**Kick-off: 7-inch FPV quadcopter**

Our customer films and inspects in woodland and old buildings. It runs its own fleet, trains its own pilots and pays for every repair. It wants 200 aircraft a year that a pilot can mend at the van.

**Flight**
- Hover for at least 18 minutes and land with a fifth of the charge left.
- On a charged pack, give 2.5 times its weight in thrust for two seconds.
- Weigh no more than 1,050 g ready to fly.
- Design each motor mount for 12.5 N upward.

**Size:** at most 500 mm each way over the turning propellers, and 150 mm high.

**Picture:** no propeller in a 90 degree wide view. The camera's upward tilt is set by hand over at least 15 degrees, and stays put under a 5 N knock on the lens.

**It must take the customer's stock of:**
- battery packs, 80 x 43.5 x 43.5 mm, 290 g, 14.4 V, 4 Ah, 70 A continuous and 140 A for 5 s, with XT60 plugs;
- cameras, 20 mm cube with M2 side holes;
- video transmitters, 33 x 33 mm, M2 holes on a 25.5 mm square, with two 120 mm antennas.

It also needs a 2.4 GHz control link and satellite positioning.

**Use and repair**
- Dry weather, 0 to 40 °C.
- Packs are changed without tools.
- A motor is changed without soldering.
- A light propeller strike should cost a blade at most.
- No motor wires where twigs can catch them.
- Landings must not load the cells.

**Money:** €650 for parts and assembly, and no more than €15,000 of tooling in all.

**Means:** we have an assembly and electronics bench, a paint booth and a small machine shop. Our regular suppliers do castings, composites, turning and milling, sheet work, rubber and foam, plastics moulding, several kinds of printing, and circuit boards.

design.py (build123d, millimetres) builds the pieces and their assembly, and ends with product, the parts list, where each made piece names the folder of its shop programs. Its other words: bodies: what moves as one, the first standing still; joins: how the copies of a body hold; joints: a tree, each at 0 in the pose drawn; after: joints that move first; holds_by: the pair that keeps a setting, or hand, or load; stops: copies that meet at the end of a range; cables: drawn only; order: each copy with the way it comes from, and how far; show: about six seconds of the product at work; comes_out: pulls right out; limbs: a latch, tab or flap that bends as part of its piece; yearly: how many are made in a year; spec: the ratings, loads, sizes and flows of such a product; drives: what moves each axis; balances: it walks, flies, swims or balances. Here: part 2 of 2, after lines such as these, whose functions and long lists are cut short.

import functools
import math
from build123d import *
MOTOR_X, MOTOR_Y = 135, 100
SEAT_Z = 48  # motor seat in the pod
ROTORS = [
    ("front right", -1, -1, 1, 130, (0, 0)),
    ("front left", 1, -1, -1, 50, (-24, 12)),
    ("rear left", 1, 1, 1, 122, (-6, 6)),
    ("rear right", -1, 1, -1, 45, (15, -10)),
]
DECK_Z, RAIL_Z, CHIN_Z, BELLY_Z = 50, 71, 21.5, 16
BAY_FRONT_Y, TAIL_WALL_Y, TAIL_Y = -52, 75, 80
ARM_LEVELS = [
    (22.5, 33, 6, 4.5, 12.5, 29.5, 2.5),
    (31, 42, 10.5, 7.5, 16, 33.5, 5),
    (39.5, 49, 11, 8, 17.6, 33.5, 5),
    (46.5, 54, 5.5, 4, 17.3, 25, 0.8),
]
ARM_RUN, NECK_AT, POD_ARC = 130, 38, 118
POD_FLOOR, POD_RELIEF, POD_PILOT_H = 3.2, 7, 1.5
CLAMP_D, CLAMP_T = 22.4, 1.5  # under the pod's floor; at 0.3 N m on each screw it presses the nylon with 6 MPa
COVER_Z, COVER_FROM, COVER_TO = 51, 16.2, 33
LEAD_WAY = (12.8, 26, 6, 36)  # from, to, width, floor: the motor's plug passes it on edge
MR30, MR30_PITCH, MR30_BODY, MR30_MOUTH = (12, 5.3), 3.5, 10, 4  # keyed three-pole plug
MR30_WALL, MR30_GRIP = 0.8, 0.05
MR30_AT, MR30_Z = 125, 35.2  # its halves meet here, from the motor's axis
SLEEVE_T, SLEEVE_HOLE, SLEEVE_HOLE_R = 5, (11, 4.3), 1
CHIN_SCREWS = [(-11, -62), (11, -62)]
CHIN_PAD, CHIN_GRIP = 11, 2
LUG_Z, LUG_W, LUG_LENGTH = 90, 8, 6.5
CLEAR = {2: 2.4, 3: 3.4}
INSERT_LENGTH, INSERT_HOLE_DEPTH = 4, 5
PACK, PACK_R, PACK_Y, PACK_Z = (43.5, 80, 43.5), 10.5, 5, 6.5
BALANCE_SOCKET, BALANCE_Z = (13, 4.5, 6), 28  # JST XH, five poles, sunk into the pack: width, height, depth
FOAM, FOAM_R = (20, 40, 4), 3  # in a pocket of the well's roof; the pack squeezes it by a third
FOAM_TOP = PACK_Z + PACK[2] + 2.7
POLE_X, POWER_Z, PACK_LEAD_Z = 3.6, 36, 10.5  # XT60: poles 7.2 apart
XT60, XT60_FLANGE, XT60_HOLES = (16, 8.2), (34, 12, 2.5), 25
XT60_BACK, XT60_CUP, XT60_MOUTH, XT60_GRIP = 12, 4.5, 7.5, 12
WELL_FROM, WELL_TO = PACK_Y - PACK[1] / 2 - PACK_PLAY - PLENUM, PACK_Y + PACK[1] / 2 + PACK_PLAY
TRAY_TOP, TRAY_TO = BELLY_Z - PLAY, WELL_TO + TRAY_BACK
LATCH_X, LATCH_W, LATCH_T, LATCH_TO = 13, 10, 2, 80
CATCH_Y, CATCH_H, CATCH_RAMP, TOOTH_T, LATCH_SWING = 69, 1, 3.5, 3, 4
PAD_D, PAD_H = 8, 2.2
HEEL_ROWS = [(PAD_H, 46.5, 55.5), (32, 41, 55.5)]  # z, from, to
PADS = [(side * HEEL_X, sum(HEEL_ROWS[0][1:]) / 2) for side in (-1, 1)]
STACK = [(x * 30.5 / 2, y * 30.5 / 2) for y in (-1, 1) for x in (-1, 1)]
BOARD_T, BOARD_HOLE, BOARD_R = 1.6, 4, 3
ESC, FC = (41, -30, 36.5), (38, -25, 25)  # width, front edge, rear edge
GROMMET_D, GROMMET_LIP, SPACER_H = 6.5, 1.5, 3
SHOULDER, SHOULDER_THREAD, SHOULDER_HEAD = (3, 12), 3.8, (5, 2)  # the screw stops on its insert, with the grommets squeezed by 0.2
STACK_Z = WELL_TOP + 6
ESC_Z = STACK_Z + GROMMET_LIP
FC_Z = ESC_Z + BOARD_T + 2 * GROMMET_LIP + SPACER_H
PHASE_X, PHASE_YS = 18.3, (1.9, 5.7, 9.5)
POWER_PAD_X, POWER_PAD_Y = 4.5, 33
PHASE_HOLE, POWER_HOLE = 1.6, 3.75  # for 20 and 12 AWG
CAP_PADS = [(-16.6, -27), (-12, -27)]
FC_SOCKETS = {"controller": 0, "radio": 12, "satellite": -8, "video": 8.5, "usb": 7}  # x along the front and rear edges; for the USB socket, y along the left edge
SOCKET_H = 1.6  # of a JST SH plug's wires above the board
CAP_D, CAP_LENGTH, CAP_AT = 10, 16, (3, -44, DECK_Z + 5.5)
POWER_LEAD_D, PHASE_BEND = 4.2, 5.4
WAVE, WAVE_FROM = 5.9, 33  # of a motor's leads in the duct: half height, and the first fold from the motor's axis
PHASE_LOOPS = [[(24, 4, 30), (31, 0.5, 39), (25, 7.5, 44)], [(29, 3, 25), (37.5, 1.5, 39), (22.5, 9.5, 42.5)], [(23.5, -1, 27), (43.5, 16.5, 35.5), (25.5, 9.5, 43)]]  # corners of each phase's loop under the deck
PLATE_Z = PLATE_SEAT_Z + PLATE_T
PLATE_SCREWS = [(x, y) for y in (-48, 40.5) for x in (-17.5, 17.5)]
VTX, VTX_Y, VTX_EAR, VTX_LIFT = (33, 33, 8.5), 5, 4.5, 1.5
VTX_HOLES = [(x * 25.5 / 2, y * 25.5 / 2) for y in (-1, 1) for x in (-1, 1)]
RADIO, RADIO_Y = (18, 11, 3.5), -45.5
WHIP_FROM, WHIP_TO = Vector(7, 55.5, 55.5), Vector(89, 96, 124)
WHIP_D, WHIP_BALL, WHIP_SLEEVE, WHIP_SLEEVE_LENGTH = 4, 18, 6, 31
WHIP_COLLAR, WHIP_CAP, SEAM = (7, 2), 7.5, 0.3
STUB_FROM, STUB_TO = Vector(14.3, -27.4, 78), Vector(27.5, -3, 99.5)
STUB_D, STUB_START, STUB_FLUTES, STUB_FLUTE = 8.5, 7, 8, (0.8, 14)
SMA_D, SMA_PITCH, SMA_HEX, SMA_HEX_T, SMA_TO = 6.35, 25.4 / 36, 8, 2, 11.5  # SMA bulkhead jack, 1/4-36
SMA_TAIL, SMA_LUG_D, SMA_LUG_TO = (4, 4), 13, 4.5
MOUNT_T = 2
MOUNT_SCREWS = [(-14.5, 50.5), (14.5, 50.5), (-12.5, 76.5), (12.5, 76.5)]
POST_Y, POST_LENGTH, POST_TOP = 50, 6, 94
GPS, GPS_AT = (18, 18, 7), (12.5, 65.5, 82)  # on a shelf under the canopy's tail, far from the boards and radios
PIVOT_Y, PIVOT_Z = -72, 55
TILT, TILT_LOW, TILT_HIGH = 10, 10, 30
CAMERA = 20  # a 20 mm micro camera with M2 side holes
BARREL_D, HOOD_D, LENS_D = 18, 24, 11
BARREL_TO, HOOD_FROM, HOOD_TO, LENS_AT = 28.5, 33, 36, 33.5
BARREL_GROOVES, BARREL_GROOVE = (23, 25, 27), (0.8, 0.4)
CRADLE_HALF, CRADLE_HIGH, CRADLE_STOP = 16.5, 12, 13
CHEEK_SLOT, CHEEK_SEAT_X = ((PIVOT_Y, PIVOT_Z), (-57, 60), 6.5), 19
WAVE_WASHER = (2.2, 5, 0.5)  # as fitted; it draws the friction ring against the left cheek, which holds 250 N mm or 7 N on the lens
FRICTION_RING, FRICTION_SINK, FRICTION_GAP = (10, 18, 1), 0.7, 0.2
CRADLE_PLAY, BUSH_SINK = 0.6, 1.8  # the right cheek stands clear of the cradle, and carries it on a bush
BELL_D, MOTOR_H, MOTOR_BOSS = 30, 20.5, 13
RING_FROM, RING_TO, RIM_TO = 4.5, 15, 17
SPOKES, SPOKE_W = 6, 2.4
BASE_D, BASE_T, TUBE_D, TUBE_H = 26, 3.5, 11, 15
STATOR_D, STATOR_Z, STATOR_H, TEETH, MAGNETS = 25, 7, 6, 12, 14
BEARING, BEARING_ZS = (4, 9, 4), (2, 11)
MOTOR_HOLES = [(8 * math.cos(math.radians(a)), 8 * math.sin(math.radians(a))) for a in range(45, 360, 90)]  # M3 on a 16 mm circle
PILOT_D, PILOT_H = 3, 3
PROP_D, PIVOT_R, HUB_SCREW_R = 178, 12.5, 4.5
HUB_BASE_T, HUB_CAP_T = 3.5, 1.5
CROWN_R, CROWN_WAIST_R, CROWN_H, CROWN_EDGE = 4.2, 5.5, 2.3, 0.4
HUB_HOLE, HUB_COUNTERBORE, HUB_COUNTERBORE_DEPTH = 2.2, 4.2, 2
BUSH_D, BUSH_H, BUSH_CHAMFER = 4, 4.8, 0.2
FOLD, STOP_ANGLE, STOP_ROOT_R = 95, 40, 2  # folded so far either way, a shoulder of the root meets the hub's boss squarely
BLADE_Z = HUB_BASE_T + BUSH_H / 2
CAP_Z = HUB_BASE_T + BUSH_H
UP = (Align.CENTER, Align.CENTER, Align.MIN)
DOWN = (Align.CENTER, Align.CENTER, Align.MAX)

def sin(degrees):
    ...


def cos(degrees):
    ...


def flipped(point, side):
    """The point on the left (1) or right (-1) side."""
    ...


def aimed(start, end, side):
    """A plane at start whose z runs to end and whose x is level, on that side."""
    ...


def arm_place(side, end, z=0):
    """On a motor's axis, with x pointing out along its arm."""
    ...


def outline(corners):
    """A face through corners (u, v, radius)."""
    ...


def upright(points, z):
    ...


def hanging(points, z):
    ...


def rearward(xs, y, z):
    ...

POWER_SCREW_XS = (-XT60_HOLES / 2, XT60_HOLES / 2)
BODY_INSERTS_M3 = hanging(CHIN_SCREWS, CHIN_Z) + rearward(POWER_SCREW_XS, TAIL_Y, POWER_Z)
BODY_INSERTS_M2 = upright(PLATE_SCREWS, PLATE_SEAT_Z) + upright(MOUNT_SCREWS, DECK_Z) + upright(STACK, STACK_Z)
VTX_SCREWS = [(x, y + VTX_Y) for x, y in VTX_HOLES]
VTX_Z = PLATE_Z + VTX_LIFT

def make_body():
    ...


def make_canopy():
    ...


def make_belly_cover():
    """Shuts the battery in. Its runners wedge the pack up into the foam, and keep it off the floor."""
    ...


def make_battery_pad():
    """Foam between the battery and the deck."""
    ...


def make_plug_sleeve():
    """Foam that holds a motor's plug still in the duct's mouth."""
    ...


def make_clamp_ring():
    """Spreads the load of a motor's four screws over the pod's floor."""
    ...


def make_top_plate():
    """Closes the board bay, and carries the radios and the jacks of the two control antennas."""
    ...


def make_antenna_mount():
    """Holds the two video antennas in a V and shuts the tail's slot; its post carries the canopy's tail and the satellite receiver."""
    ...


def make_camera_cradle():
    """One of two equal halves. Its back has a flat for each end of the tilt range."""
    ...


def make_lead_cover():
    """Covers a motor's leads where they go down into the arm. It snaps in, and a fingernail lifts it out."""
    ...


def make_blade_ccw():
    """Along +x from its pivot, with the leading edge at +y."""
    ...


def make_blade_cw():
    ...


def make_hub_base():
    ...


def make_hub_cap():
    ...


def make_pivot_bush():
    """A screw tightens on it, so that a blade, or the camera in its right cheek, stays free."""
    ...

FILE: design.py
def board(size, wire_holes=()):
    width, front, rear = size
    with BuildPart() as bare:
        with BuildSketch():
            with Locations((0, (front + rear) / 2)):
                RectangleRounded(width, rear - front, BOARD_R)
            with Locations(*STACK):
                Circle(BOARD_HOLE / 2, mode=Mode.SUBTRACT)
            for d, places in wire_holes:
                with Locations(*places):
                    Circle(d / 2, mode=Mode.SUBTRACT)
        extrude(amount=BOARD_T)
    return bare.part


def make_speed_controller():
    phases = [(side * PHASE_X, end * y) for side in (1, -1) for end in (1, -1) for y in PHASE_YS]
    return board(ESC, [(PHASE_HOLE, phases), (POWER_HOLE, [(side * POWER_PAD_X, POWER_PAD_Y) for side in (1, -1)])])


def make_flight_controller():
    return board(FC)


# Bought parts


def ring(inner, outer, height):
    with BuildPart() as part:
        Cylinder(outer / 2, height, align=UP)
        Hole(inner / 2)
    return part.part


def make_motor_base():
    with BuildPart() as base:
        with BuildSketch():
            Circle(BASE_D / 2)
            with PolarLocations(BASE_D / 2, 3, -90, 270):
                Circle(4, mode=Mode.SUBTRACT)
            with Locations(*MOTOR_HOLES):
                Circle(3 / 2, mode=Mode.SUBTRACT)
        extrude(amount=BASE_T)
        Cylinder(TUBE_D / 2, TUBE_H, align=UP)
        Hole(BEARING[1] / 2 - 0.8)  # the step between the bearings
        Cylinder(BEARING[1] / 2, BEARING_ZS[0] + BEARING[2], align=UP, mode=Mode.SUBTRACT)
        with Locations((0, 0, BEARING_ZS[1])):
            Cylinder(BEARING[1] / 2, BEARING[2], align=UP, mode=Mode.SUBTRACT)
    return base.part


def make_motor_stator():
    with BuildPart() as stator:
        with BuildSketch(Plane.XY.offset(STATOR_Z)):
            Circle(STATOR_D / 2)
            Circle(STATOR_D / 2 - 0.9, mode=Mode.SUBTRACT)
            with PolarLocations(STATOR_D / 2, TEETH, 180 / TEETH):
                Rectangle(3, 1.4, mode=Mode.SUBTRACT)
            with PolarLocations(9.2, TEETH):
                Rectangle(5.4, 1.8)
            Circle(7)
            Circle(TUBE_D / 2, mode=Mode.SUBTRACT)
        extrude(amount=STATOR_H)
    return stator.part


def make_motor_coils():
    with BuildPart() as coil:
        with BuildSketch(Plane.YZ.offset(7.5)):
            with Locations((0, STATOR_Z + STATOR_H / 2)):
                RectangleRounded(3.8, STATOR_H + 3.4, 1.5)
                Rectangle(1.8, STATOR_H, mode=Mode.SUBTRACT)
        extrude(amount=3.8)
    with BuildPart() as coils:
        with PolarLocations(0, TEETH):
            add(coil.part)
        with Locations((0, 0, STATOR_Z - 2.2)):  # the turns that join the coils of each phase
            add(ring(16, 19, 1))
    return coils.part


def make_motor_bearing_outer():
    return ring(6.6, *BEARING[1:])


def make_motor_bearing_inner():
    return ring(BEARING[0], 6.5, BEARING[2])


def make_motor_magnet_ring():
    with BuildPart() as rotor:
        with BuildSketch(Plane.XY.offset(STATOR_Z - 0.5)):
            Circle(BELL_D / 2 - 0.5)
            Circle(STATOR_D / 2 + 0.25, mode=Mode.SUBTRACT)
            with PolarLocations(STATOR_D / 2 + 1, MAGNETS):
                Rectangle(3, 1.2, mode=Mode.SUBTRACT)
        extrude(amount=STATOR_H + 1)
        with Locations((0, 0, RING_FROM)):
            add(ring(BELL_D - 1.8, BELL_D, RING_TO - RING_FROM))
    return rotor.part


def make_motor_bell():
    rim, boss, shaft = BELL_D / 2, MOTOR_BOSS / 2, BEARING[0] / 2
    with BuildPart() as bell:
        with BuildSketch(Plane.XZ):
            Polygon((shaft, TUBE_H), (3, TUBE_H), (3, TUBE_H + 0.6), (rim - 2, TUBE_H + 0.6), (rim - 2, RING_TO), (rim, RING_TO), (rim, RIM_TO - 1.2), (rim - 1.2, RIM_TO),
                    (boss, RIM_TO + 1.2), (boss, MOTOR_H), (shaft, MOTOR_H), align=None)
        revolve(axis=Axis.Z)
        with BuildSketch(Plane.XY.offset(TUBE_H)) as windows:
            Circle(rim - 2.2)
            Circle(boss + 0.2, mode=Mode.SUBTRACT)
            with PolarLocations(rim - 5, SPOKES, 50):
                Rectangle(10, SPOKE_W, mode=Mode.SUBTRACT)
            fillet(windows.vertices(), 1)
        extrude(amount=MOTOR_H, mode=Mode.SUBTRACT)
        with Locations((0, 0, MOTOR_H)):
            with GridLocations(2 * HUB_SCREW_R, 0, 2, 1):
                Hole(2 / 2)
    return bell.part


def make_motor_shaft():
    with BuildPart() as shaft:
        with Locations((0, 0, BEARING_ZS[0])):
            Cylinder(BEARING[0] / 2, MOTOR_H - BEARING_ZS[0], align=UP)
            Cylinder(2.5 / 2, 5, align=UP, mode=Mode.SUBTRACT)
        with Locations((0, 0, MOTOR_H)):
            Cylinder(PILOT_D / 2 - 0.02, PILOT_H, align=UP)
        chamfer(shaft.faces().sort_by(Axis.Z)[-1].edges(), 0.3)
    return shaft.part


def make_motor_shaft_screw():
    with BuildPart() as screw:
        with Locations((0, 0, BEARING_ZS[0])):
            Cylinder(3, 1.5, align=DOWN)
            Cylinder(2.5 / 2, 4, align=UP)
        with BuildSketch():
            RegularPolygon(0.75, 6, major_radius=False)
        extrude(amount=1.7, mode=Mode.SUBTRACT)
    return screw.part


def make_camera():
    with BuildPart() as camera:
        with BuildSketch(Plane.XZ):
            RectangleRounded(CAMERA, CAMERA, 2)
        extrude(amount=CAMERA / 2, both=True)
        with BuildSketch():
            barrel, hood = BARREL_D / 2, HOOD_D / 2
            Polygon((0, 0), (barrel, 0), (barrel, -BARREL_TO), (hood, -HOOD_FROM), (hood, 0.5 - HOOD_TO), (hood - 0.5, -HOOD_TO), (hood - 1.5, -HOOD_TO), (hood - 2, 1 - HOOD_TO),
                    (hood - 4, 1.2 - HOOD_TO), (hood - 4.5, 2 - HOOD_TO), (LENS_D / 2, 2 - HOOD_TO), (LENS_D / 2, 1 - LENS_AT), (0, 1 - LENS_AT), align=None)
        revolve(axis=Axis.Y)
        with BuildSketch():
            with Locations(*[(barrel, -y) for y in BARREL_GROOVES]):
                Rectangle(2 * BARREL_GROOVE[1], BARREL_GROOVE[0])
        revolve(axis=Axis.Y, mode=Mode.SUBTRACT)
        with GridLocations(CAMERA, 0, 2, 1):
            Cylinder(2 / 2, 7, rotation=(0, 90, 0), mode=Mode.SUBTRACT)
    return camera.part


def make_camera_lens():
    with BuildPart() as lens:
        with BuildSketch():
            with BuildLine():
                Polyline((0, -LENS_AT - 2), (0, 1 - LENS_AT), (LENS_D / 2, 1 - LENS_AT), (LENS_D / 2, -LENS_AT))
                TangentArc((0, -LENS_AT - 2), (LENS_D / 2, -LENS_AT), tangent=(1, 0))
            make_face()
        revolve(axis=Axis.Y)
    return lens.part


def make_video_transmitter():
    with BuildPart() as unit:
        with BuildSketch():
            RectangleRounded(*VTX[:2], 3)
        extrude(amount=VTX[2])
        with Locations((0, 0, VTX[2])):
            with GridLocations(2.5, 0, 7, 1):  # cooling ribs
                Box(1.2, VTX[1] - 6, 1.5, align=DOWN, mode=Mode.SUBTRACT)
        with Locations(*upright(VTX_HOLES, VTX[2])):
            CounterBoreHole(HUB_HOLE / 2, 2.4, VTX[2] - VTX_EAR)
    return unit.part


def make_satellite_receiver():
    with BuildPart() as unit:
        Box(*GPS[:2], GPS[2] - 4, align=UP)
        with BuildSketch():  # ceramic patch
            RectangleRounded(GPS[0] - 1, GPS[1] - 1, 2)
        extrude(amount=GPS[2])
    return unit.part


def make_radio_receiver():
    with BuildPart() as unit:
        Box(*RADIO, align=UP)
        fillet(unit.edges().filter_by(Axis.X), 1)
    return unit.part


def make_video_antenna():
    length = (WHIP_TO - WHIP_FROM).length
    with BuildPart() as antenna:
        Cylinder(WHIP_SLEEVE / 2, WHIP_SLEEVE_LENGTH, align=UP)
        chamfer(antenna.edges().filter_by(GeomType.CIRCLE), 0.5)
        with Locations((0, 0, WHIP_SLEEVE_LENGTH - 0.5)):
            Cylinder(WHIP_COLLAR[0] / 2, WHIP_COLLAR[1], align=DOWN)
        Cylinder(WHIP_D / 2, length, align=UP)
        with Locations((0, 0, length)):
            Sphere(WHIP_BALL / 2)
            Cone(WHIP_D / 2 + 0.3, WHIP_D + 2, WHIP_BALL / 2 + 3, align=DOWN)
        split(bisect_by=Plane.XY.offset(length + WHIP_CAP), keep=Keep.BOTTOM)
        fillet(antenna.faces().sort_by(Axis.Z)[-1].edges(), 4)
        with Locations((0, 0, length + 1)):  # seam between the ball's two shells
            add(ring(WHIP_BALL - 2 * SEAM, WHIP_BALL + 1, SEAM), mode=Mode.SUBTRACT)
    return antenna.part


def make_control_antenna():
    with BuildPart() as antenna:
        with Locations((0, 0, STUB_START)):
            Cylinder(STUB_D / 2, (STUB_TO - STUB_FROM).length - STUB_START, align=UP)
        fillet(antenna.faces().sort_by(Axis.Z)[-1].edges(), 2.5)
        chamfer(antenna.faces().sort_by(Axis.Z)[0].edges(), 0.5)
        with BuildSketch(Plane.XY.offset(SMA_TO + 6)):
            with PolarLocations(STUB_D / 2, STUB_FLUTES):
                Circle(STUB_FLUTE[0] / 2)
        extrude(amount=STUB_FLUTE[1], mode=Mode.SUBTRACT)
        Cylinder(SMA_D / 2, SMA_TO, align=UP, mode=Mode.SUBTRACT)
    return antenna.part


def make_antenna_jack_nut():
    with BuildPart() as nut:
        with BuildSketch():
            RegularPolygon(SMA_HEX / 2, 6, major_radius=False)
            Circle(SMA_D / 2, mode=Mode.SUBTRACT)
        extrude(amount=SMA_HEX_T)
    return nut.part


def make_antenna_jack():
    with BuildPart() as jack:
        Cylinder(SMA_D / 2, SMA_TO, align=UP)
        chamfer(jack.faces().sort_by(Axis.Z)[-1].edges(), 0.4)
        with BuildSketch():
            RegularPolygon(SMA_HEX / 2, 6, major_radius=False)
        extrude(amount=SMA_HEX_T)
        Cylinder(SMA_TAIL[0] / 2, SMA_TAIL[1], align=DOWN)
    return jack.part


def mr30_section(grow):
    """The MR30's keyed outline: one end is round, the other square."""
    x, y = MR30[0] / 2 + grow, MR30[1] / 2 + grow
    return outline([(-x, -y, 0.5), (x, -y, y - 0.2), (x, y, y - 0.2), (-x, y, 0.5)])


def make_motor_socket():
    with BuildPart() as socket:
        with BuildSketch():
            add(mr30_section(0))
        extrude(amount=-MR30_BODY)
        with BuildSketch():
            add(mr30_section(MR30_GRIP - MR30_WALL))
        extrude(amount=MR30_MOUTH)
    return socket.part


def make_motor_plug():
    with BuildPart() as plug:
        with BuildSketch():
            add(mr30_section(0))
        extrude(amount=MR30_BODY)
        with BuildSketch():
            add(mr30_section(-MR30_WALL))
        extrude(amount=MR30_MOUTH, mode=Mode.SUBTRACT)
    return plug.part


def make_battery():
    with BuildPart() as pack:
        with BuildSketch(Plane.XZ):
            with Locations((0, PACK[2] / 2)):
                RectangleRounded(PACK[0], PACK[2], PACK_R)
        extrude(amount=PACK[1] / 2, both=True)
        fillet(pack.edges().filter_by(Plane.XZ), 1)
        with Locations(*rearward([0], PACK[1] / 2, BALANCE_Z - PACK_Z)):
            Box(*BALANCE_SOCKET, align=DOWN, mode=Mode.SUBTRACT)
    return pack.part


def xt60_section(grow):
    """The XT60's keyed outline: plus lies at the square end (+x), minus at the end whose two corners are cut off."""
    x, y = XT60[0] / 2 + grow, XT60[1] / 2 + grow
    return outline([(x, y, 1), (2.5 - x, y, 0), (-x, y - 2.5, 0), (-x, 2.5 - y, 0), (2.5 - x, -y, 0), (x, -y, 1)])


def make_power_socket():
    with BuildPart() as socket:
        with BuildSketch():
            RectangleRounded(*XT60_FLANGE[:2], 3)
            with GridLocations(XT60_HOLES, 0, 2, 1):
                Circle(CLEAR[3] / 2, mode=Mode.SUBTRACT)
        extrude(amount=XT60_FLANGE[2])
        with BuildSketch():
            add(xt60_section(0))
        extrude(amount=-XT60_BACK)
        with BuildSketch(Plane.XY.offset(XT60_FLANGE[2])):
            add(xt60_section(-1))
        extrude(amount=-XT60_MOUTH, mode=Mode.SUBTRACT)
        with Locations((0, 0, -XT60_BACK - XT60_CUP)):
            with GridLocations(2 * POLE_X, 0, 2, 1):
                Cylinder(3.5 / 2, XT60_CUP + XT60_BACK + 1.5, align=UP)
    return socket.part


def make_battery_plug():
    with BuildPart() as plug:
        with BuildSketch():
            add(xt60_section(0))
        extrude(amount=XT60_GRIP)
        with BuildSketch():
            add(xt60_section(-1))
        extrude(amount=-XT60_MOUTH)
        with GridLocations(2 * POLE_X, 0, 2, 1):
            Cylinder(3.5 / 2, XT60_MOUTH, align=DOWN, mode=Mode.SUBTRACT)
    return plug.part


def make_capacitor():
    with BuildPart() as can:
        Cylinder(CAP_D / 2, CAP_LENGTH)
        fillet(can.edges().filter_by(GeomType.CIRCLE), 0.6)
    return can.part


def make_grommet():
    with BuildPart() as grommet:
        with Locations((0, 0, -GROMMET_LIP), (0, 0, BOARD_T)):
            Cylinder(GROMMET_D / 2, GROMMET_LIP, align=UP)
        Cylinder(BOARD_HOLE / 2, BOARD_T, align=UP)
        Hole(3 / 2)
    return grommet.part


def make_stack_spacer():
    return ring(3.2, 6, SPACER_H)


def make_wave_washer():
    return ring(*WAVE_WASHER)


def make_friction_ring():
    return ring(*FRICTION_RING)


def make_landing_pad():
    with BuildPart() as pad:
        Cone(PAD_D / 2 - 0.6, PAD_D / 2, PAD_H, align=DOWN)
    return pad.part


def insert(d):
    with BuildPart() as part:
        Cylinder((d + 1) / 2, INSERT_LENGTH, align=DOWN)
        Hole(d / 2)
    return part.part


def make_insert_m2():
    return insert(2)


def make_insert_m3():
    return insert(3)


def screw(d, length, head, height, round_by, key):
    """A socket screw: head diameter and height, the radius of its edge, and the size of its key."""
    with BuildPart() as part:
        Cylinder(head / 2, height, align=UP)
        fillet(part.faces().sort_by(Axis.Z)[-1].edges(), round_by)
        Cylinder(d / 2, length, align=DOWN)
        chamfer(part.faces().sort_by(Axis.Z)[0].edges(), 0.12 * d)
        with BuildSketch(Plane.XY.offset(height)):
            RegularPolygon(key / 2, 6, major_radius=False)
        extrude(amount=-0.55 * height, mode=Mode.SUBTRACT)
    return part.part


def cap_screw_m2(length):
    return screw(2, length, 3.8, 2, 0.2, 1.5)


def button_screw_m3(length):
    return screw(3, length, 5.7, 1.65, 1.4, 2)


def make_screw_m2x6():
    return cap_screw_m2(6)


def make_screw_m2x8():
    return cap_screw_m2(8)


def make_pivot_screw():
    return cap_screw_m2(10)


def make_screw_m2x12():
    return cap_screw_m2(12)


def make_hub_screw():
    return cap_screw_m2(14)


def make_screw_m3x6():
    return button_screw_m3(6)


def make_motor_screw():
    return button_screw_m3(8)


def make_tail_screw():
    return button_screw_m3(10)


def make_stack_screw():
    with BuildPart() as part:
        add(screw(2, SHOULDER[1] + SHOULDER_THREAD, *SHOULDER_HEAD, 0.2, 2))
        Cylinder(SHOULDER[0] / 2, SHOULDER[1], align=DOWN)
    return part.part


# Places
STATORS = [arm_place(side, end, SEAT_Z) for _, side, end, *_ in ROTORS]
BELLS = [Location((side * MOTOR_X, end * MOTOR_Y, SEAT_Z), (0, 0, angle)) for _, side, end, _, angle, _ in ROTORS]
HUBS = [bell * Pos(Z=MOTOR_H) for bell in BELLS]
PIVOTS = [hub * Rot(Z=180 * k) * Pos(PIVOT_R) for hub in HUBS for k in (0, 1)]
SENSES = [rotor[3] for rotor in ROTORS for _ in (0, 1)]
FOLDS = [fold for rotor in ROTORS for fold in rotor[5]]
BLADES = [pivot * Pos(Z=BLADE_Z) * Rot(Z=fold) for pivot, fold in zip(PIVOTS, FOLDS)]
MOTOR_PLUGS = [arm_place(side, end, MR30_Z) * Pos(-MR30_AT) * Rot(Y=90) for _, side, end, *_ in ROTORS]
JACKS = [Location(aimed(STUB_FROM, STUB_TO, side)) for side in (1, -1)]
CAMERA_PLACE = Location((0, PIVOT_Y, PIVOT_Z), (-TILT, 0, 0))
CAMERA_WASHER = CAMERA_PLACE * Rot(Y=90) * Pos(Z=CHEEK_SEAT_X)
CAMERA_RING = CAMERA_PLACE * Rot(Y=90) * Pos(Z=CRADLE_HALF - FRICTION_SINK)
CAMERA_BUSH = CAMERA_PLACE * Rot(Y=-90) * Pos(Z=CRADLE_HALF - BUSH_SINK)
POWER_PLACE = rearward([0], TAIL_Y, POWER_Z)[0]

if __name__ == "__main__":
    base, stator, coils = make_motor_base(), make_motor_stator(), make_motor_coils()
    outer, inner = make_motor_bearing_outer(), make_motor_bearing_inner()
    magnets, bell, shaft, shaft_screw = make_motor_magnet_ring(), make_motor_bell(), make_motor_shaft(), make_motor_shaft_screw()
    hub_base, hub_cap, bush, lead_cover = make_hub_base(), make_hub_cap(), make_pivot_bush(), make_lead_cover()
    cradle, whip, stub = make_camera_cradle(), make_video_antenna(), make_control_antenna()
    grommet, spacer, pad = make_grommet(), make_stack_spacer(), make_landing_pad()
    insert_m2, insert_m3 = make_insert_m2(), make_insert_m3()
    m2x6, m2x8, m2x12, m3x6 = make_screw_m2x6(), make_screw_m2x8(), make_screw_m2x12(), make_screw_m3x6()
    pivot_screw, hub_screw, motor_screw, stack_screw = make_pivot_screw(), make_hub_screw(), make_motor_screw(), make_stack_screw()
    clamp_ring, sleeve = make_clamp_ring(), make_plug_sleeve()
    assembly = Compound(children=[
        Location() * make_body(),  # Body-1
        Location() * make_canopy(),  # Canopy-1
        Location() * make_belly_cover(),  # Belly cover-1
        Location() * make_top_plate(),  # Top plate-1
        Location() * make_antenna_mount(),  # Antenna mount-1
        *[arm_place(side, end, COVER_Z) * lead_cover for _, side, end, *_ in ROTORS],  # Lead cover
        *[place * base for place in STATORS],  # Motor base
        *[place * stator for place in STATORS],  # Motor stator
        *[place * coils for place in STATORS],  # Motor coils
        *[place * Pos(Z=z) * outer for place in STATORS for z in BEARING_ZS],  # Motor bearing outer
        *[place * Pos(Z=z) * inner for place in BELLS for z in BEARING_ZS],  # Motor bearing inner
        *[place * magnets for place in BELLS],  # Motor magnet ring
        *[place * bell for place in BELLS],  # Motor bell
        *[place * shaft for place in BELLS],  # Motor shaft
        *[place * shaft_screw for place in BELLS],  # Motor shaft screw
        *[place * Pos(Z=-POD_FLOOR - CLAMP_T) * clamp_ring for place in STATORS],  # Clamp ring
        *[place * hole * motor_screw for place in STATORS for hole in hanging(MOTOR_HOLES, -POD_FLOOR - CLAMP_T)],  # Motor screw
        *[place * make_motor_plug() for place in MOTOR_PLUGS],  # Motor plug
        *[place * make_motor_socket() for place in MOTOR_PLUGS],  # Motor socket
        *[place * Pos(Z=MR30_BODY - SLEEVE_T) * sleeve for place in MOTOR_PLUGS],  # Plug sleeve
        *[place * hub_base for place in HUBS],  # Hub base
        *[place * Pos(Z=CAP_Z) * hub_cap for place in HUBS],  # Hub cap
        *[place * bush for place in [pivot * Pos(Z=HUB_BASE_T) for pivot in PIVOTS] + [CAMERA_BUSH]],  # Pivot bush
        *[place * Pos(Z=CAP_Z + HUB_CAP_T) * pivot_screw for place in PIVOTS],  # Pivot screw
        *[place * make_blade_ccw() for place, sense in zip(BLADES, SENSES) if sense > 0],  # Blade CCW
        *[place * make_blade_cw() for place, sense in zip(BLADES, SENSES) if sense < 0],  # Blade CW
        *[place * Pos(x, 0, CAP_Z + HUB_CAP_T + CROWN_H - HUB_COUNTERBORE_DEPTH) * hub_screw for place in HUBS for x in (-HUB_SCREW_R, HUB_SCREW_R)],  # Hub screw
        CAMERA_PLACE * make_camera(),  # Camera-1
        CAMERA_PLACE * make_camera_lens(),  # Camera lens-1
        *[CAMERA_PLACE * Rot(Y=turn) * cradle for turn in (0, 180)],  # Camera cradle
        CAMERA_WASHER * make_wave_washer(),  # Wave washer-1
        CAMERA_RING * make_friction_ring(),  # Friction ring-1
        *[place * m2x12 for place in (CAMERA_WASHER * Pos(Z=WAVE_WASHER[2]), CAMERA_BUSH * Pos(Z=BUSH_H))],  # Camera screw
        Location((0, 0, ESC_Z)) * make_speed_controller(),  # Speed controller-1
        Location((0, 0, FC_Z)) * make_flight_controller(),  # Flight controller-1
        *[place * grommet for z in (ESC_Z, FC_Z) for place in upright(STACK, z)],  # Grommet
        *[place * spacer for place in upright(STACK, ESC_Z + BOARD_T + GROMMET_LIP)],  # Stack spacer
        *[place * stack_screw for place in upright(STACK, STACK_Z + SHOULDER[1])],  # Stack screw
        Location(CAP_AT, (0, 90, 0)) * make_capacitor(),  # Capacitor-1
        Location((0, VTX_Y, VTX_Z)) * make_video_transmitter(),  # Video transmitter-1
        *[place * m2x8 for place in upright(VTX_SCREWS, VTX_Z + VTX_EAR)],  # Transmitter screw
        Location(GPS_AT) * make_satellite_receiver(),  # Satellite receiver-1
        Location((0, RADIO_Y, PLATE_Z)) * make_radio_receiver(),  # Radio receiver-1
        *[Location(aimed(WHIP_FROM, WHIP_TO, side)) * whip for side in (1, -1)],  # Video antenna
        *[place * make_antenna_jack() for place in JACKS],  # Antenna jack
        *[place * Pos(Z=SMA_LUG_TO) * make_antenna_jack_nut() for place in JACKS],  # Antenna jack nut
        *[place * stub for place in JACKS],  # Control antenna
        Location((0, PACK_Y, PACK_Z)) * make_battery(),  # Battery-1
        Location((0, 0, FOAM_TOP - FOAM[2])) * make_battery_pad(),  # Battery pad-1
        POWER_PLACE * make_power_socket(),  # Power socket-1
        POWER_PLACE * Pos(Z=XT60_FLANGE[2]) * make_battery_plug(),  # Battery plug-1
        *[place * pad for place in upright(PADS, PAD_H)],  # Landing pad
        *[place * insert_m3 for place in BODY_INSERTS_M3 + rearward([0], POST_Y, LUG_Z)],  # Insert M3
        *[place * insert_m2 for place in BODY_INSERTS_M2 + upright(VTX_SCREWS, VTX_Z)],  # Insert M2
        *[place * m2x6 for place in upright(PLATE_SCREWS, PLATE_Z) + upright(MOUNT_SCREWS, DECK_Z + MOUNT_T)],  # Screw M2x6
        *[place * m3x6 for place in hanging(CHIN_SCREWS, CHIN_Z - CHIN_GRIP) + rearward(POWER_SCREW_XS, TAIL_Y + XT60_FLANGE[2], POWER_Z)],  # Screw M3x6
        rearward([0], POST_Y + POST_LENGTH, LUG_Z)[0] * make_tail_screw(),  # Tail screw-1
    ])


def copies(piece, *numbers):
    return [f"{piece}-{n}" for n in numbers]


def first(piece, count):
    return copies(piece, *range(1, count + 1))


def at(place, point=(0, 0, 0)):
    return list((place * Pos(point)).position)


def way(place, direction=(0, 0, 1)):
    return list((place * Pos(direction)).position - place.position)


def female(d, pitch, start, end):
    return {"male": False, "d": d, "pitch": pitch, "from": list(start), "to": list(end)}


def stator_of(n):
    return [f"Motor base-{n}", f"Motor stator-{n}", f"Motor coils-{n}", *copies("Motor bearing outer", 2 * n - 1, 2 * n)]


def rotor_of(n):
    return [f"Motor bell-{n}", f"Motor magnet ring-{n}", f"Motor shaft-{n}", f"Motor shaft screw-{n}", *copies("Motor bearing inner", 2 * n - 1, 2 * n)]


def pair(piece, n):
    return copies(piece, 2 * n - 1, 2 * n)


def cable(d, colour, *points, on="frame"):
    """A cable through (point, direction); with another body."""
    return {"d": d, "finish": f"{colour} rubber", "through": [["frame" if k else on, list(point), list(Vector(heading).normalized())] for k, (point, heading) in enumerate(points)]}


def route(radius, *corners):
    """Points and directions along a lead that runs straight from corner to corner, and is bent round each with that radius."""
    corners = [Vector(corner) for corner in corners]
    points = [(corners[0], corners[1] - corners[0])]
    for before, here, after in zip(corners, corners[1:], corners[2:]):
        a, b = (here - before).normalized(), (after - here).normalized()
        half = a.get_angle(b) / 2
        run = radius * sin(half) / cos(half)
        points += [(here - a * run, a), (here + (b - a).normalized() * radius * (1 / cos(half) - 1), a + b), (here + b * run, b)]
    points.append((corners[-1], corners[-1] - corners[-2]))
    return [points[0]] + [point for point, following in zip(points[1:], points[2:]) if min((point[0] - other[0]).length for other in (points[0], following)) > 0.5] + [points[-1]]


def harness(colours, radius, *corners):
    """The 28 AWG cores between two JST SH plugs, side by side at the plugs' pitch of 1 mm. The keyed plugs are not drawn."""
    points, sides = route(radius, *corners), [Vector(1, 0, 0)]
    for (_, a), (_, b) in zip(points, points[1:]):
        sides.append(sides[-1].rotate(Axis((0, 0, 0), a.cross(b)), a.get_angle(b)) if a.get_angle(b) > 0.1 else sides[-1])
    return [cable(0.8, colour, *[(point + side * (k - (len(colours) - 1) / 2), heading) for (point, heading), side in zip(points, sides)]) for k, colour in enumerate(colours)]

def phase_leads(side, end, k):
    """One phase of a motor. In the duct its lead lies in waves, and under the deck in a loop, so that the plugs can be drawn out of the well, and mated or parted there."""
    arm, v, z = arm_place(side, end), side * end * (k - 1) * 1.8, MR30_Z + (k - 1) * MR30_PITCH
    (bottom_root, bottom_pod, *_), *_, (top_root, top_pod, *_) = ARM_LEVELS
    middle = lambda u: (bottom_pod + top_pod + (bottom_root + top_root - bottom_pod - top_pod) * u / ARM_RUN) / 2
    folds = [WAVE_FROM + 2 * WAVE * n for n in range(6)]
    waves = [(-u, v, middle(u) + way * WAVE * (-1) ** n) for n, u in enumerate(folds) for way in (1, -1)]
    plug = MR30_BODY - MR30_AT
    duct = route(PHASE_BEND, (-BASE_D / 2, v, SEAT_Z + BASE_T / 2), *waves, (-folds[-1] - 9, v, middle(folds[-1]) + WAVE), (plug + 4, 0, z), (plug, 0, z))
    socket = [at(arm, (-MR30_AT - MR30_BODY - run, 0, z)) for run in (0, 4)]
    loop = [(side * x, end * y, height) for x, y, height in (*PHASE_LOOPS[k], (PHASE_X, PHASE_YS[k], ESC_Z - 4), (PHASE_X, PHASE_YS[k], ESC_Z))]
    return [cable(1.8, "black", *[(at(arm, point), way(arm, heading)) for point, heading in duct]), cable(1.8, "black", *route(PHASE_BEND, *socket, *loop))]


def power_leads(side, colour):
    """One pole of the supply, 12 AWG: from the pack round the tail into its plug, and from the socket to the speed controller."""
    x, pad, back, cup = side * POLE_X, side * POWER_PAD_X, TAIL_Y + XT60_FLANGE[2] + XT60_GRIP, TAIL_Y - XT60_BACK - XT60_CUP
    loop, top = (POWER_Z - PACK_LEAD_Z) / 2, ESC_Z + BOARD_T + POWER_LEAD_D / 2
    return [cable(POWER_LEAD_D, colour, *route(loop, (x, PACK_Y + PACK[1] / 2, PACK_LEAD_Z), (x, back + loop, PACK_LEAD_Z), (x, back + loop, POWER_Z), (x, back, POWER_Z))),
            cable(POWER_LEAD_D, colour, *route(loop, (x, cup, POWER_Z), (x, cup - loop, POWER_Z), (x, cup - loop, top), (pad, POWER_PAD_Y, top)))]


def pigtails(side):
    """The coaxial leads of one video antenna and one antenna jack. Each ends in a u.FL plug above the top plate, which is not drawn."""
    whip, stub = aimed(WHIP_FROM, WHIP_TO, side), aimed(STUB_FROM, STUB_TO, side)
    sided = lambda *corners: [flipped(corner, side) for corner in corners]
    return [cable(1.1, "black", *route(3.5, whip.origin, whip.origin - whip.z_dir * 3, *sided((0.7, 53, 53), (0.7, 46.5, 55), (0.7, 46.5, VTX_Z + 3), (13, 38, VTX_Z + 3), (13, VTX_Y + VTX[1] / 2, VTX_Z + 3)))),
            cable(1.1, "black", *route(3.5, stub.origin - stub.z_dir * SMA_TAIL[1], stub.origin - stub.z_dir * 6.5, *sided((8, -36.5, PLATE_Z + 2), (8, RADIO_Y + RADIO[1] / 2, PLATE_Z + 2))))]


BLADE_COPIES = [f"Blade {'CCW' if sense > 0 else 'CW'}-{SENSES[:k + 1].count(sense)}" for k, sense in enumerate(SENSES)]
BLADE_NAMES = [f"{rotor[0]} blade {k}" for rotor in ROTORS for k in (1, 2)]
FOLD_RANGES = [[-FOLD - fold, FOLD - fold] for fold in FOLDS]
BELLY_TRAVEL = HEEL_ROWS[0][2] - WELL_FROM + 2
PLATE_INSERTS = copies("Insert M2", 13, 14, 15, 16)
NUMBERED = list(enumerate((rotor[0] + " rotor" for rotor in ROTORS), 1))
FC_WIRE_Z, ESC_WIRE_Z = FC_Z + BOARD_T + SOCKET_H, ESC_Z + BOARD_T + SOCKET_H
SERIAL = ["red", "black", "yellow", "white"]  # supply, return, transmit, receive
MOTOR = "brushless outrunner motor 2506, 1300 KV, 20 A, two M2 propeller holes"
CAMERA_UNIT = "digital FPV camera 20 mm, 1080p, MIPI lead"
PATCH = " with locking patch"  # a nylon patch on the thread: all screws shake in flight
RED, BLACK = "#9a1020 paint", "black plastic"
ABOVE, BELOW, FRONT, REAR = [0, 0, 1], [0, 0, -1], [0, -1, 0], [0, 1, 0]


def put(names, heading=None, travel=15):
    return {"put": names, "from": list(heading), "travel": travel} if heading else {"put": names}


def propeller_steps(n):
    return [{"group": f"propeller {n}", "steps": [put([f"Hub base-{n}"]), put(pair("Pivot bush", n), ABOVE), put(BLADE_COPIES[2 * n - 2:2 * n], ABOVE), put([f"Hub cap-{n}"], ABOVE), put(pair("Pivot screw", n), ABOVE)]},
            put([f"@propeller {n}"], ABOVE), put(pair("Hub screw", n), ABOVE)]


def motor_steps(n):
    """The plug, on the motor's leads, goes first: down the lead way, and along the duct on a draw wire."""
    arm = STATORS[n - 1]
    run, rise = MR30_AT - MR30_BODY / 2 - (LEAD_WAY[1] - MR30_BODY / 2 - 0.5), LEAD_WAY[3] + MR30[0] / 2 + 0.5 - MR30_Z
    return [{"put": [f"Motor plug-{n}"], "path": [way(arm, (run, 0, rise)), [0, 0, 25]]}, put(stator_of(n) + rotor_of(n), ABOVE),
            {"put": [f"Clamp ring-{n}"], "path": [[0, 0, -15], way(arm, (-20, 0, -20))]}]


def plug_steps(n):
    """Drawn out of the well on their slack, the halves get their sleeve and are mated, and then pushed into the duct's mouth."""
    path = [way(STATORS[n - 1], (-22, 0, -1.4)), [-15 * ROTORS[n - 1][1], 0, 0], [0, 0, -50]]
    return [{"put": [f"{piece}-{n}"], "path": path} for piece in ("Plug sleeve", "Motor socket")]


def spin(turns):
    return {name: rotor[3] * 360 * turns for (_, name), rotor in zip(NUMBERED, ROTORS)}


product = {
    "name": "7-inch FPV quadcopter",
    "yearly": 200,
    "pieces": {
        "Body": {"folder": "body", "material": "PA12", "finish": RED},
        "Canopy": {"folder": "canopy", "material": "PA12", "finish": "white paint"},
        "Belly cover": {"folder": "belly_cover", "material": "PA12", "finish": RED},
        "Top plate": {"folder": "top_plate", "material": "PA12", "finish": BLACK},
        "Antenna mount": {"folder": "antenna_mount", "material": "PA12", "finish": BLACK},
        "Camera cradle": {"folder": "camera_cradle", "material": "PA12", "finish": BLACK},
        "Lead cover": {"folder": "lead_cover", "material": "PA12", "finish": BLACK},
        "Battery pad": {"folder": "battery_pad", "material": "foam", "finish": "black foam"},
        "Plug sleeve": {"folder": "plug_sleeve", "material": "foam", "finish": "black foam"},
        "Clamp ring": {"folder": "clamp_ring", "material": "aluminium 5052-H32", "finish": "aluminium"},
        "Blade CCW": {"folder": "blade_ccw", "material": "PA6-GF30", "finish": "#2a2a2c plastic"},
        "Blade CW": {"folder": "blade_cw", "material": "PA6-GF30", "finish": "#2a2a2c plastic"},
        "Hub base": {"folder": "hub_base", "material": "aluminium 6061-T6", "finish": "black anodised", "threads": [female(2, 0.4, (x, 0, HUB_BASE_T), (x, 0, 0)) for x in (-PIVOT_R, PIVOT_R)]},
        "Hub cap": {"folder": "hub_cap", "material": "aluminium 6061-T6", "finish": "black anodised"},
        "Pivot bush": {"folder": "pivot_bush", "material": "brass C360", "finish": "brass"},
        "Speed controller": {"folder": "speed_controller", "material": "FR4", "finish": BLACK},
        "Flight controller": {"folder": "flight_controller", "material": "FR4", "finish": BLACK},
        "Motor base": {"bought": MOTOR, "material": "aluminium 7075", "finish": "black anodised", "grams": 4.8, "threads": [female(3, 0.5, (x, y, 0), (x, y, BASE_T)) for x, y in MOTOR_HOLES]},
        "Motor stator": {"bought": MOTOR, "material": "electrical steel", "finish": "blackened steel", "grams": 9.5},
        "Motor coils": {"bought": MOTOR, "material": "copper", "finish": "copper", "grams": 6.5},
        "Motor bearing outer": {"bought": MOTOR, "material": "bearing steel", "finish": "steel", "grams": 0.6},
        "Motor bearing inner": {"bought": MOTOR, "material": "bearing steel", "finish": "steel", "grams": 0.4},
        "Motor magnet ring": {"bought": MOTOR, "material": "steel and neodymium magnets", "finish": "stainless steel", "grams": 11.5},
        "Motor bell": {"bought": MOTOR, "material": "aluminium 7075", "finish": "aluminium", "grams": 3.4, "threads": [female(2, 0.4, (x, 0, MOTOR_H), (x, 0, MOTOR_H - 4.5)) for x in (-HUB_SCREW_R, HUB_SCREW_R)]},
        "Motor shaft": {"bought": MOTOR, "material": "steel", "finish": "steel", "grams": 1.8},
        "Motor shaft screw": {"bought": MOTOR, "material": "steel", "finish": "steel", "grams": 0.5},
        "Camera": {"bought": CAMERA_UNIT, "material": "aluminium and plastic", "finish": BLACK, "grams": 12, "threads": [female(2, 0.4, (side * CAMERA / 2, 0, 0), (side * (CAMERA / 2 - 3.5), 0, 0)) for side in (1, -1)]},
        "Camera lens": {"bought": CAMERA_UNIT, "material": "glass", "finish": "#101820 paint", "grams": 0.5},
        "Video transmitter": {"bought": "digital video transmitter 5.8 GHz, 9 V 6 W, two antenna sockets, 25.5 mm holes", "material": "aluminium", "finish": "grey anodised", "grams": 17},
        "Satellite receiver": {"bought": "satellite receiver M10 with compass, 18 x 18, 5 V 0.1 W, with foam tape", "material": "ceramic", "finish": "#4a4038 plastic", "grams": 7},
        "Radio receiver": {"bought": "diversity radio receiver 2.4 GHz, 5 V 0.5 W, sleeved, with foam tape", "material": "FR4", "finish": BLACK, "grams": 2},
        "Video antenna": {"bought": "circular antenna 5.8 GHz, 120 mm, with pigtail", "material": "ABS", "finish": BLACK, "grams": 6},
        "Control antenna": {"bought": "stub antenna 2.4 GHz, 28 mm, SMA", "material": "ABS", "finish": BLACK, "grams": 2.5, "threads": [female(SMA_D, SMA_PITCH, (0, 0, STUB_START), (0, 0, SMA_TO))]},
        "Antenna jack": {"bought": "SMA bulkhead jack with u.FL pigtail", "material": "brass", "finish": "brass", "grams": 2.2, "threads": [{"male": True, "d": SMA_D, "pitch": SMA_PITCH, "from": [0, 0, SMA_HEX_T], "to": [0, 0, SMA_TO]}]},
        "Antenna jack nut": {"bought": "SMA nut 1/4-36, serrated", "material": "brass", "finish": "brass", "grams": 0.4, "threads": [female(SMA_D, SMA_PITCH, (0, 0, 0), (0, 0, SMA_HEX_T))]},
        "Battery": {"bought": "lithium-ion pack 4S1P 21700, tabless cells, 14.4 V 4 Ah, 70 A, 140 A for 5 s, with 150 A fuse link, charge protection, thermistor and JST XH balance socket", "material": "lithium-ion cells", "finish": "#23407a plastic", "grams": 290},
        "Battery plug": {"bought": "XT60 plug, female, 60 A, 100 A for 10 s", "material": "PA6", "finish": BLACK, "grams": 4},
        "Power socket": {"bought": "XT60 panel socket, male, 60 A, 100 A for 10 s, holes 25 apart", "material": "PA6", "finish": BLACK, "grams": 5},
        "Motor plug": {"bought": "MR30 plug, three poles, male, 30 A", "material": "PA6", "finish": BLACK, "grams": 0.9},
        "Motor socket": {"bought": "MR30 socket, three poles, female, 30 A", "material": "PA6", "finish": BLACK, "grams": 0.9},
        "Capacitor": {"bought": "electrolytic capacitor 470 uF 35 V, low ESR, 10 x 16", "material": "aluminium", "finish": "#1d4a32 plastic", "grams": 2},
        "Grommet": {"bought": "silicone damping grommet M3, for a 4 mm hole", "material": "silicone", "finish": "black rubber", "grams": 0.1},
        "Stack spacer": {"bought": "nylon spacer M3 x 3, plain, outside 6", "material": "PA6", "finish": BLACK, "grams": 0.1},
        "Landing pad": {"bought": "self-adhesive rubber foot 8 x 2.2", "material": "rubber", "finish": "black rubber", "grams": 0.1},
        "Insert M2": {"bought": "INSERT M2x4"},
        "Insert M3": {"bought": "INSERT M3x4"},
        "Motor screw": {"bought": "ISO7380 M3x8" + PATCH},
        "Pivot screw": {"bought": "ISO4762 M2x10" + PATCH, "finish": "blackened steel"},
        "Hub screw": {"bought": "ISO4762 M2x14" + PATCH},
        "Camera screw": {"bought": "ISO4762 M2x12" + PATCH, "finish": "blackened steel"},
        "Wave washer": {"bought": "light wave spring washer 2.2 x 5 x 0.2, free 0.9 high, 45 N at 0.5", "material": "spring steel", "finish": "blackened steel", "grams": 0.03},
        "Friction ring": {"bought": "EPDM flat washer 10 x 18 x 1, 50 Shore A", "material": "rubber", "finish": "black rubber", "grams": 0.2},
        "Transmitter screw": {"bought": "ISO4762 M2x8" + PATCH},
        "Stack screw": {"bought": "shoulder screw 3 x 12, thread M2 x 3.8," + PATCH, "material": "stainless steel", "finish": "stainless steel", "grams": 1,
                        "threads": [{"male": True, "d": 2, "pitch": 0.4, "from": [0, 0, -SHOULDER[1]], "to": [0, 0, -SHOULDER[1] - SHOULDER_THREAD]}]},
        "Tail screw": {"bought": "ISO7380 M3x10" + PATCH, "finish": "blackened steel"},
        "Screw M2x6": {"bought": "ISO4762 M2x6" + PATCH, "finish": "blackened steel"},
        "Screw M3x6": {"bought": "ISO7380 M3x6" + PATCH, "finish": "blackened steel"},
    },
    "bodies": {
        "frame": ["Body-1"],
        "camera": ["Camera-1", "Camera lens-1", *first("Camera cradle", 2), "Wave washer-1", "Friction ring-1", "Pivot bush-9", *first("Camera screw", 2)],
        "belly cover": ["Belly cover-1"],
        **{name: [*rotor_of(n), f"Hub base-{n}", f"Hub cap-{n}", *pair("Pivot bush", n), *pair("Pivot screw", n), *pair("Hub screw", n)] for n, name in NUMBERED},
        **{name: [copy] for name, copy in zip(BLADE_NAMES, BLADE_COPIES)},
    },
    "joins": [
        # The knurled inserts are melted in with a hot tip
        *[[copy, "Body-1", "press"] for copy in first("Insert M3", len(BODY_INSERTS_M3)) + first("Insert M2", len(BODY_INSERTS_M2))],
        ["Insert M3-5", "Canopy-1", "press"],
        *[[copy, "Top plate-1", "press"] for copy in PLATE_INSERTS],
        *[[copy, "Body-1", "snap"] for copy in first("Lead cover", 4)],
        # Silicone adhesive, which peels off for a repair
        *[[copy, "Antenna mount-1", "glue"] for copy in first("Video antenna", 2)],
        ["Capacitor-1", "Body-1", "glue"],
        # Self-adhesive backs
        *[[copy, "Body-1", "glue"] for copy in ["Battery pad-1", *first("Landing pad", 2)]],
        ["Satellite receiver-1", "Antenna mount-1", "glue"],
        ["Radio receiver-1", "Top plate-1", "glue"],
        # The foam is squeezed all round, between plug and duct
        *[[f"Plug sleeve-{n}", copy, "press"] for n, _ in NUMBERED for copy in ("Body-1", f"Motor plug-{n}")],
        # Plugs hold by their sprung contacts and pull apart by hand
        ["Battery plug-1", "Power socket-1", "press"],
        *[[f"Motor plug-{n}", f"Motor socket-{n}", "press"] for n, _ in NUMBERED],
    ],
    "joints": [
        *[{"name": name, "type": "hinge", "on": "frame", "moves": name, "at": at(BELLS[n - 1]), "axis": ABOVE} for n, name in NUMBERED],
        *[{"name": name, "type": "hinge", "on": NUMBERED[k // 2][1], "moves": name, "at": at(BLADES[k]), "axis": ABOVE, "range": FOLD_RANGES[k]} for k, name in enumerate(BLADE_NAMES)],
        {"name": "camera tilt", "type": "hinge", "on": "frame", "moves": "camera", "at": at(CAMERA_PLACE), "axis": [-1, 0, 0], "range": [TILT_LOW - TILT, TILT_HIGH - TILT], "holds_by": ["Friction ring-1", "Body-1"]},
        {"name": "belly slide", "type": "slide", "on": "frame", "moves": "belly cover", "at": [0, PACK_Y, TRAY_TOP], "axis": REAR, "range": [0, BELLY_TRAVEL], "comes_out": True,
         "after": {"belly latch": LATCH_SWING}, "holds_by": ["Belly cover-1", "Body-1"]},
    ],
    "limbs": [{"name": "belly latch", "of": "Belly cover-1", "box": [[LATCH_X - LATCH_W / 2 - 1, TRAY_TO + 1, TRAY_TOP - LATCH_T - 1], [LATCH_X + LATCH_W / 2 + 1, LATCH_TO + 1, BELLY_Z + CATCH_H + 1]],
               "at": [LATCH_X, TRAY_TO, TRAY_TOP - LATCH_T / 2], "axis": [-1, 0, 0], "range": [0, LATCH_SWING]}],
    "stops": [
        *[{"joint": name, "at": angle, "between": [BLADE_COPIES[k], f"Hub base-{k // 2 + 1}"]} for k, name in enumerate(BLADE_NAMES) for angle in FOLD_RANGES[k]],
        {"joint": "belly slide", "at": 0, "between": ["Belly cover-1", "Body-1"]},
        *[{"joint": "camera tilt", "at": end - TILT, "between": ["Camera cradle-1", "Body-1"]} for end in (TILT_LOW, TILT_HIGH)],
    ],
    # 1300 rpm/V is 0.0073 N m/A: 11 A for good, 20 A at the peak. Hover: 7,800 rpm, 0.03 N m. At 14,000 rpm: 7 N of thrust, 0.09 N m, 13 A.
    "drives": [{"joint": name, "by": [f"Motor stator-{n}", f"Motor magnet ring-{n}"], "rated": 0.08, "peak": 0.14, "speed": 14000 * 6, "brake": False} for n, name in NUMBERED],
    "balances": True,
    # Supply rails
    #   14.4 V (16.8 V charged), 9 A in hover: pack (70 A, 140 A for 5 s) -> XT60 (60 A, 100 A for 10 s) -> 12 AWG -> speed controller (81 A), with 470 uF on 18 AWG.
    #     Full throttle on a charged pack asks 75 A, and four motors at their peak with the electronics 81 A. The flight controller reads the shunts, and after 2 s throttles back to 60 A.
    #     Nothing switches the pack off in flight: its protection acts on charging, and its fuse link opens on a dead short only. Pulling the plug cuts everything.
    #     Its gate drivers run straight from the pack, so its transistors have gates for 20 V.
    #     The speed controller loses about 2.5 W in hover, and 15 W at 60 A, when the air of fast flight passes through the side windows.
    #   14.4 V, 1 A: speed controller -> 1.5 A fuse -> eight-way ribbon -> flight controller.
    #   9 V, 0.7 A: flight controller's converter -> five-way lead -> video transmitter -> MIPI lead -> camera.
    #   5 V, 0.4 A: flight controller's converter -> radio receiver (four-way lead), satellite receiver (six-way lead), 3.3 V regulator. No lead fits another's socket.
    # Each motor: one channel of the speed controller -> MR30 -> three 20 AWG leads, 20 A at the peak; no encoder and no brake. The pack is charged outside, through its plug and balance socket.
    # Inertial sensor and barometer: on the flight controller, behind notch filters that follow the motors' speed. Compass: in the satellite receiver, corrected by the measured current.
    # Stop: the radio's arming switch, or loss of the link, ends the motor signals in the ribbon.
    "cables": [
        *[lead for _, side, end, *_ in ROTORS for k in range(3) for lead in phase_leads(side, end, k)],
        *power_leads(1, "red"), *power_leads(-1, "black"),
        *pigtails(1), *pigtails(-1),
        *[cable(1.6, colour, ((CAP_AT[0] - CAP_LENGTH / 2, CAP_AT[1] + dy, CAP_AT[2] + 2), (-1, 0, 0)), ((x, CAP_AT[1] + dy + 8, CAP_AT[2] + 4), (0, 1, 0.2)), ((x, y, ESC_Z + BOARD_T), (0, 0.3, -1)))
          for (x, y), dy, colour in zip(CAP_PADS, (-2.5, 2.5), ("black", "red"))],
        *harness(["red", "black"] + ["white"] * 6, 3.8, (0, ESC[1], ESC_WIRE_Z), (0, ESC[1] - 3.8, ESC_WIRE_Z), (0, ESC[1] - 3.8, FC_WIRE_Z), (0, FC[1], FC_WIRE_Z)),
        # These three are plugged into the flight controller first. They come up through or behind the top plate with slack, and are plugged in above it.
        *harness(SERIAL, 4, (FC_SOCKETS["radio"], FC[1], FC_WIRE_Z), (FC_SOCKETS["radio"], -29, FC_WIRE_Z), (3.5, -29, FC_WIRE_Z + 1), (3.5, -19, PLATE_Z + 1), (3.5, -19, PLATE_Z + 9),
                 (3.5, -29, PLATE_Z + 9), (3.5, -35, PLATE_Z + 2), (3.5, RADIO_Y + RADIO[1] / 2, PLATE_Z + 2)),
        *harness(["blue", "green"] + SERIAL[::-1], 5, (FC_SOCKETS["satellite"], FC[2], FC_WIRE_Z), (FC_SOCKETS["satellite"], 28, FC_WIRE_Z), (9, 41, FC_WIRE_Z), (9, 48.5, FC_WIRE_Z), (9, 48.5, GPS_AT[2] + 2),
                 (9, GPS_AT[1] - GPS[1] / 2, GPS_AT[2] + 2)),
        *harness(["black"] + SERIAL[::-1], 2.5, (FC_SOCKETS["video"], FC[2], FC_WIRE_Z), (FC_SOCKETS["video"], 35, FC_WIRE_Z), (FC_SOCKETS["video"], 35, VTX_Z + 8), (FC_SOCKETS["video"], 28, VTX_Z + 8),
                 (FC_SOCKETS["video"], 26, VTX_Z + 3), (FC_SOCKETS["video"], VTX_Y + VTX[1] / 2, VTX_Z + 3)),
        cable(1.6, "black", (at(CAMERA_PLACE, (0, CAMERA / 2, 0)), way(CAMERA_PLACE, (0, 1, 0))), ((0, -53.5, 59), (0, 0.6, 0.8)), ((-1, -44, 65.5), (-0.1, 1, 0.4)), ((-3, -33, 71.5), (0, 0.85, 0.5)),
              ((-3, -23, PLATE_Z + 2.5), (0, 0.9, 0.4)), ((-3, VTX_Y - VTX[1] / 2, VTX_Z + 3), (0, 1, 0)), on="camera"),
    ],
    "order": [
        put(["Body-1"]),
        put(first("Insert M2", len(BODY_INSERTS_M2)), ABOVE, 30),
        put(copies("Insert M3", 1, 2), BELOW),
        put(copies("Insert M3", 3, 4), REAR),
        put(first("Landing pad", 2), BELOW),
        *[step for n, _ in NUMBERED for step in motor_steps(n)],
        put(first("Motor screw", 16), BELOW, 50),
        put(first("Lead cover", 4), ABOVE),
        # The speed controller is soldered and tested on the bench, with its capacitor, power socket and four motor sockets. All of them go in from above.
        {"group": "speed controller", "steps": [put(["Speed controller-1"]), put(first("Grommet", 4), ABOVE)]},
        put(["@speed controller"], ABOVE, 30),
        put(["Capacitor-1", "Power socket-1"], ABOVE, 45),
        put(copies("Screw M3x6", 3, 4), REAR, 25),
        *[step for n, _ in NUMBERED for step in plug_steps(n)],
        put(first("Stack spacer", 4), ABOVE, 30),
        {"group": "flight controller", "steps": [put(["Flight controller-1"]), put(copies("Grommet", 5, 6, 7, 8), ABOVE)]},
        put(["@flight controller"], ABOVE, 30),
        put(first("Stack screw", 4), ABOVE, 30),
        {"group": "antenna mount", "steps": [put(["Antenna mount-1"]), put(["Satellite receiver-1"], ABOVE)]},
        put(["@antenna mount"], ABOVE, 35),
        put(copies("Screw M2x6", 5, 6, 7, 8), ABOVE, 50),
        {"group": "radio deck", "steps": [put(["Top plate-1"]), put(PLATE_INSERTS, ABOVE),
                                          *[put([f"Antenna jack-{n}"], way(place, (0, 0, -1)), 35) for n, place in enumerate(JACKS, 1)],
                                          *[put([f"Antenna jack nut-{n}"], way(place)) for n, place in enumerate(JACKS, 1)],
                                          put(["Video transmitter-1", "Radio receiver-1"], ABOVE), put(first("Transmitter screw", 4), ABOVE)]},
        put(["@radio deck"], ABOVE, 30),
        put(first("Screw M2x6", 4), ABOVE, 25),
        {"group": "camera", "steps": [put(["Camera-1", "Camera lens-1"]), put(["Camera cradle-1"], [1, 0, 0]), put(["Camera cradle-2"], [-1, 0, 0]), put(["Friction ring-1"], [1, 0, 0])]},
        put(["@camera"], [0, -cos(TILT / 2), sin(TILT / 2)], 40),
        *[put([copy], [1, 0, 0], 20) for copy in ("Wave washer-1", "Camera screw-1")],
        *[put([copy], [-1, 0, 0], 20) for copy in ("Pivot bush-9", "Camera screw-2")],
        *[put([f"Video antenna-{n}"], aimed(WHIP_FROM, WHIP_TO, side).z_dir, 45) for n, side in ((1, 1), (2, -1))],
        {"group": "canopy", "steps": [put(["Canopy-1"]), put(["Insert M3-5"], REAR, 40)]},
        put(["@canopy"], FRONT, 205),
        put(copies("Screw M3x6", 1, 2), BELOW),
        put(["Tail screw-1"], REAR, 40),
        *[put([f"Control antenna-{n}"], way(place), 35) for n, place in enumerate(JACKS, 1)],
        put(["Battery pad-1"], BELOW, 40),
        put(["Battery-1"], BELOW, 55),
        put(["Belly cover-1"], REAR, BELLY_TRAVEL + 35),
        *[step for n, _ in NUMBERED for step in propeller_steps(n)],
        put(["Battery plug-1"], REAR, 25),
    ],
    "show": [
        {"move": {"camera tilt": TILT_HIGH - TILT}, "seconds": 1},
        {"move": {**spin(1), **{name: -fold for name, fold in zip(BLADE_NAMES, FOLDS)}}, "seconds": 1.5},
        {"move": spin(9), "seconds": 3, "steady": True},
        {"move": {**spin(10), "camera tilt": 0}, "seconds": 1},
    ],
    "spec": {
        "grams": 810,
        "volts": 14.4,
        "loads": [{"on": f"Motor base-{n}", "newtons": 12.5, "way": ABOVE, "at": at(STATORS[n - 1])} for n, _ in NUMBERED],
    },
}
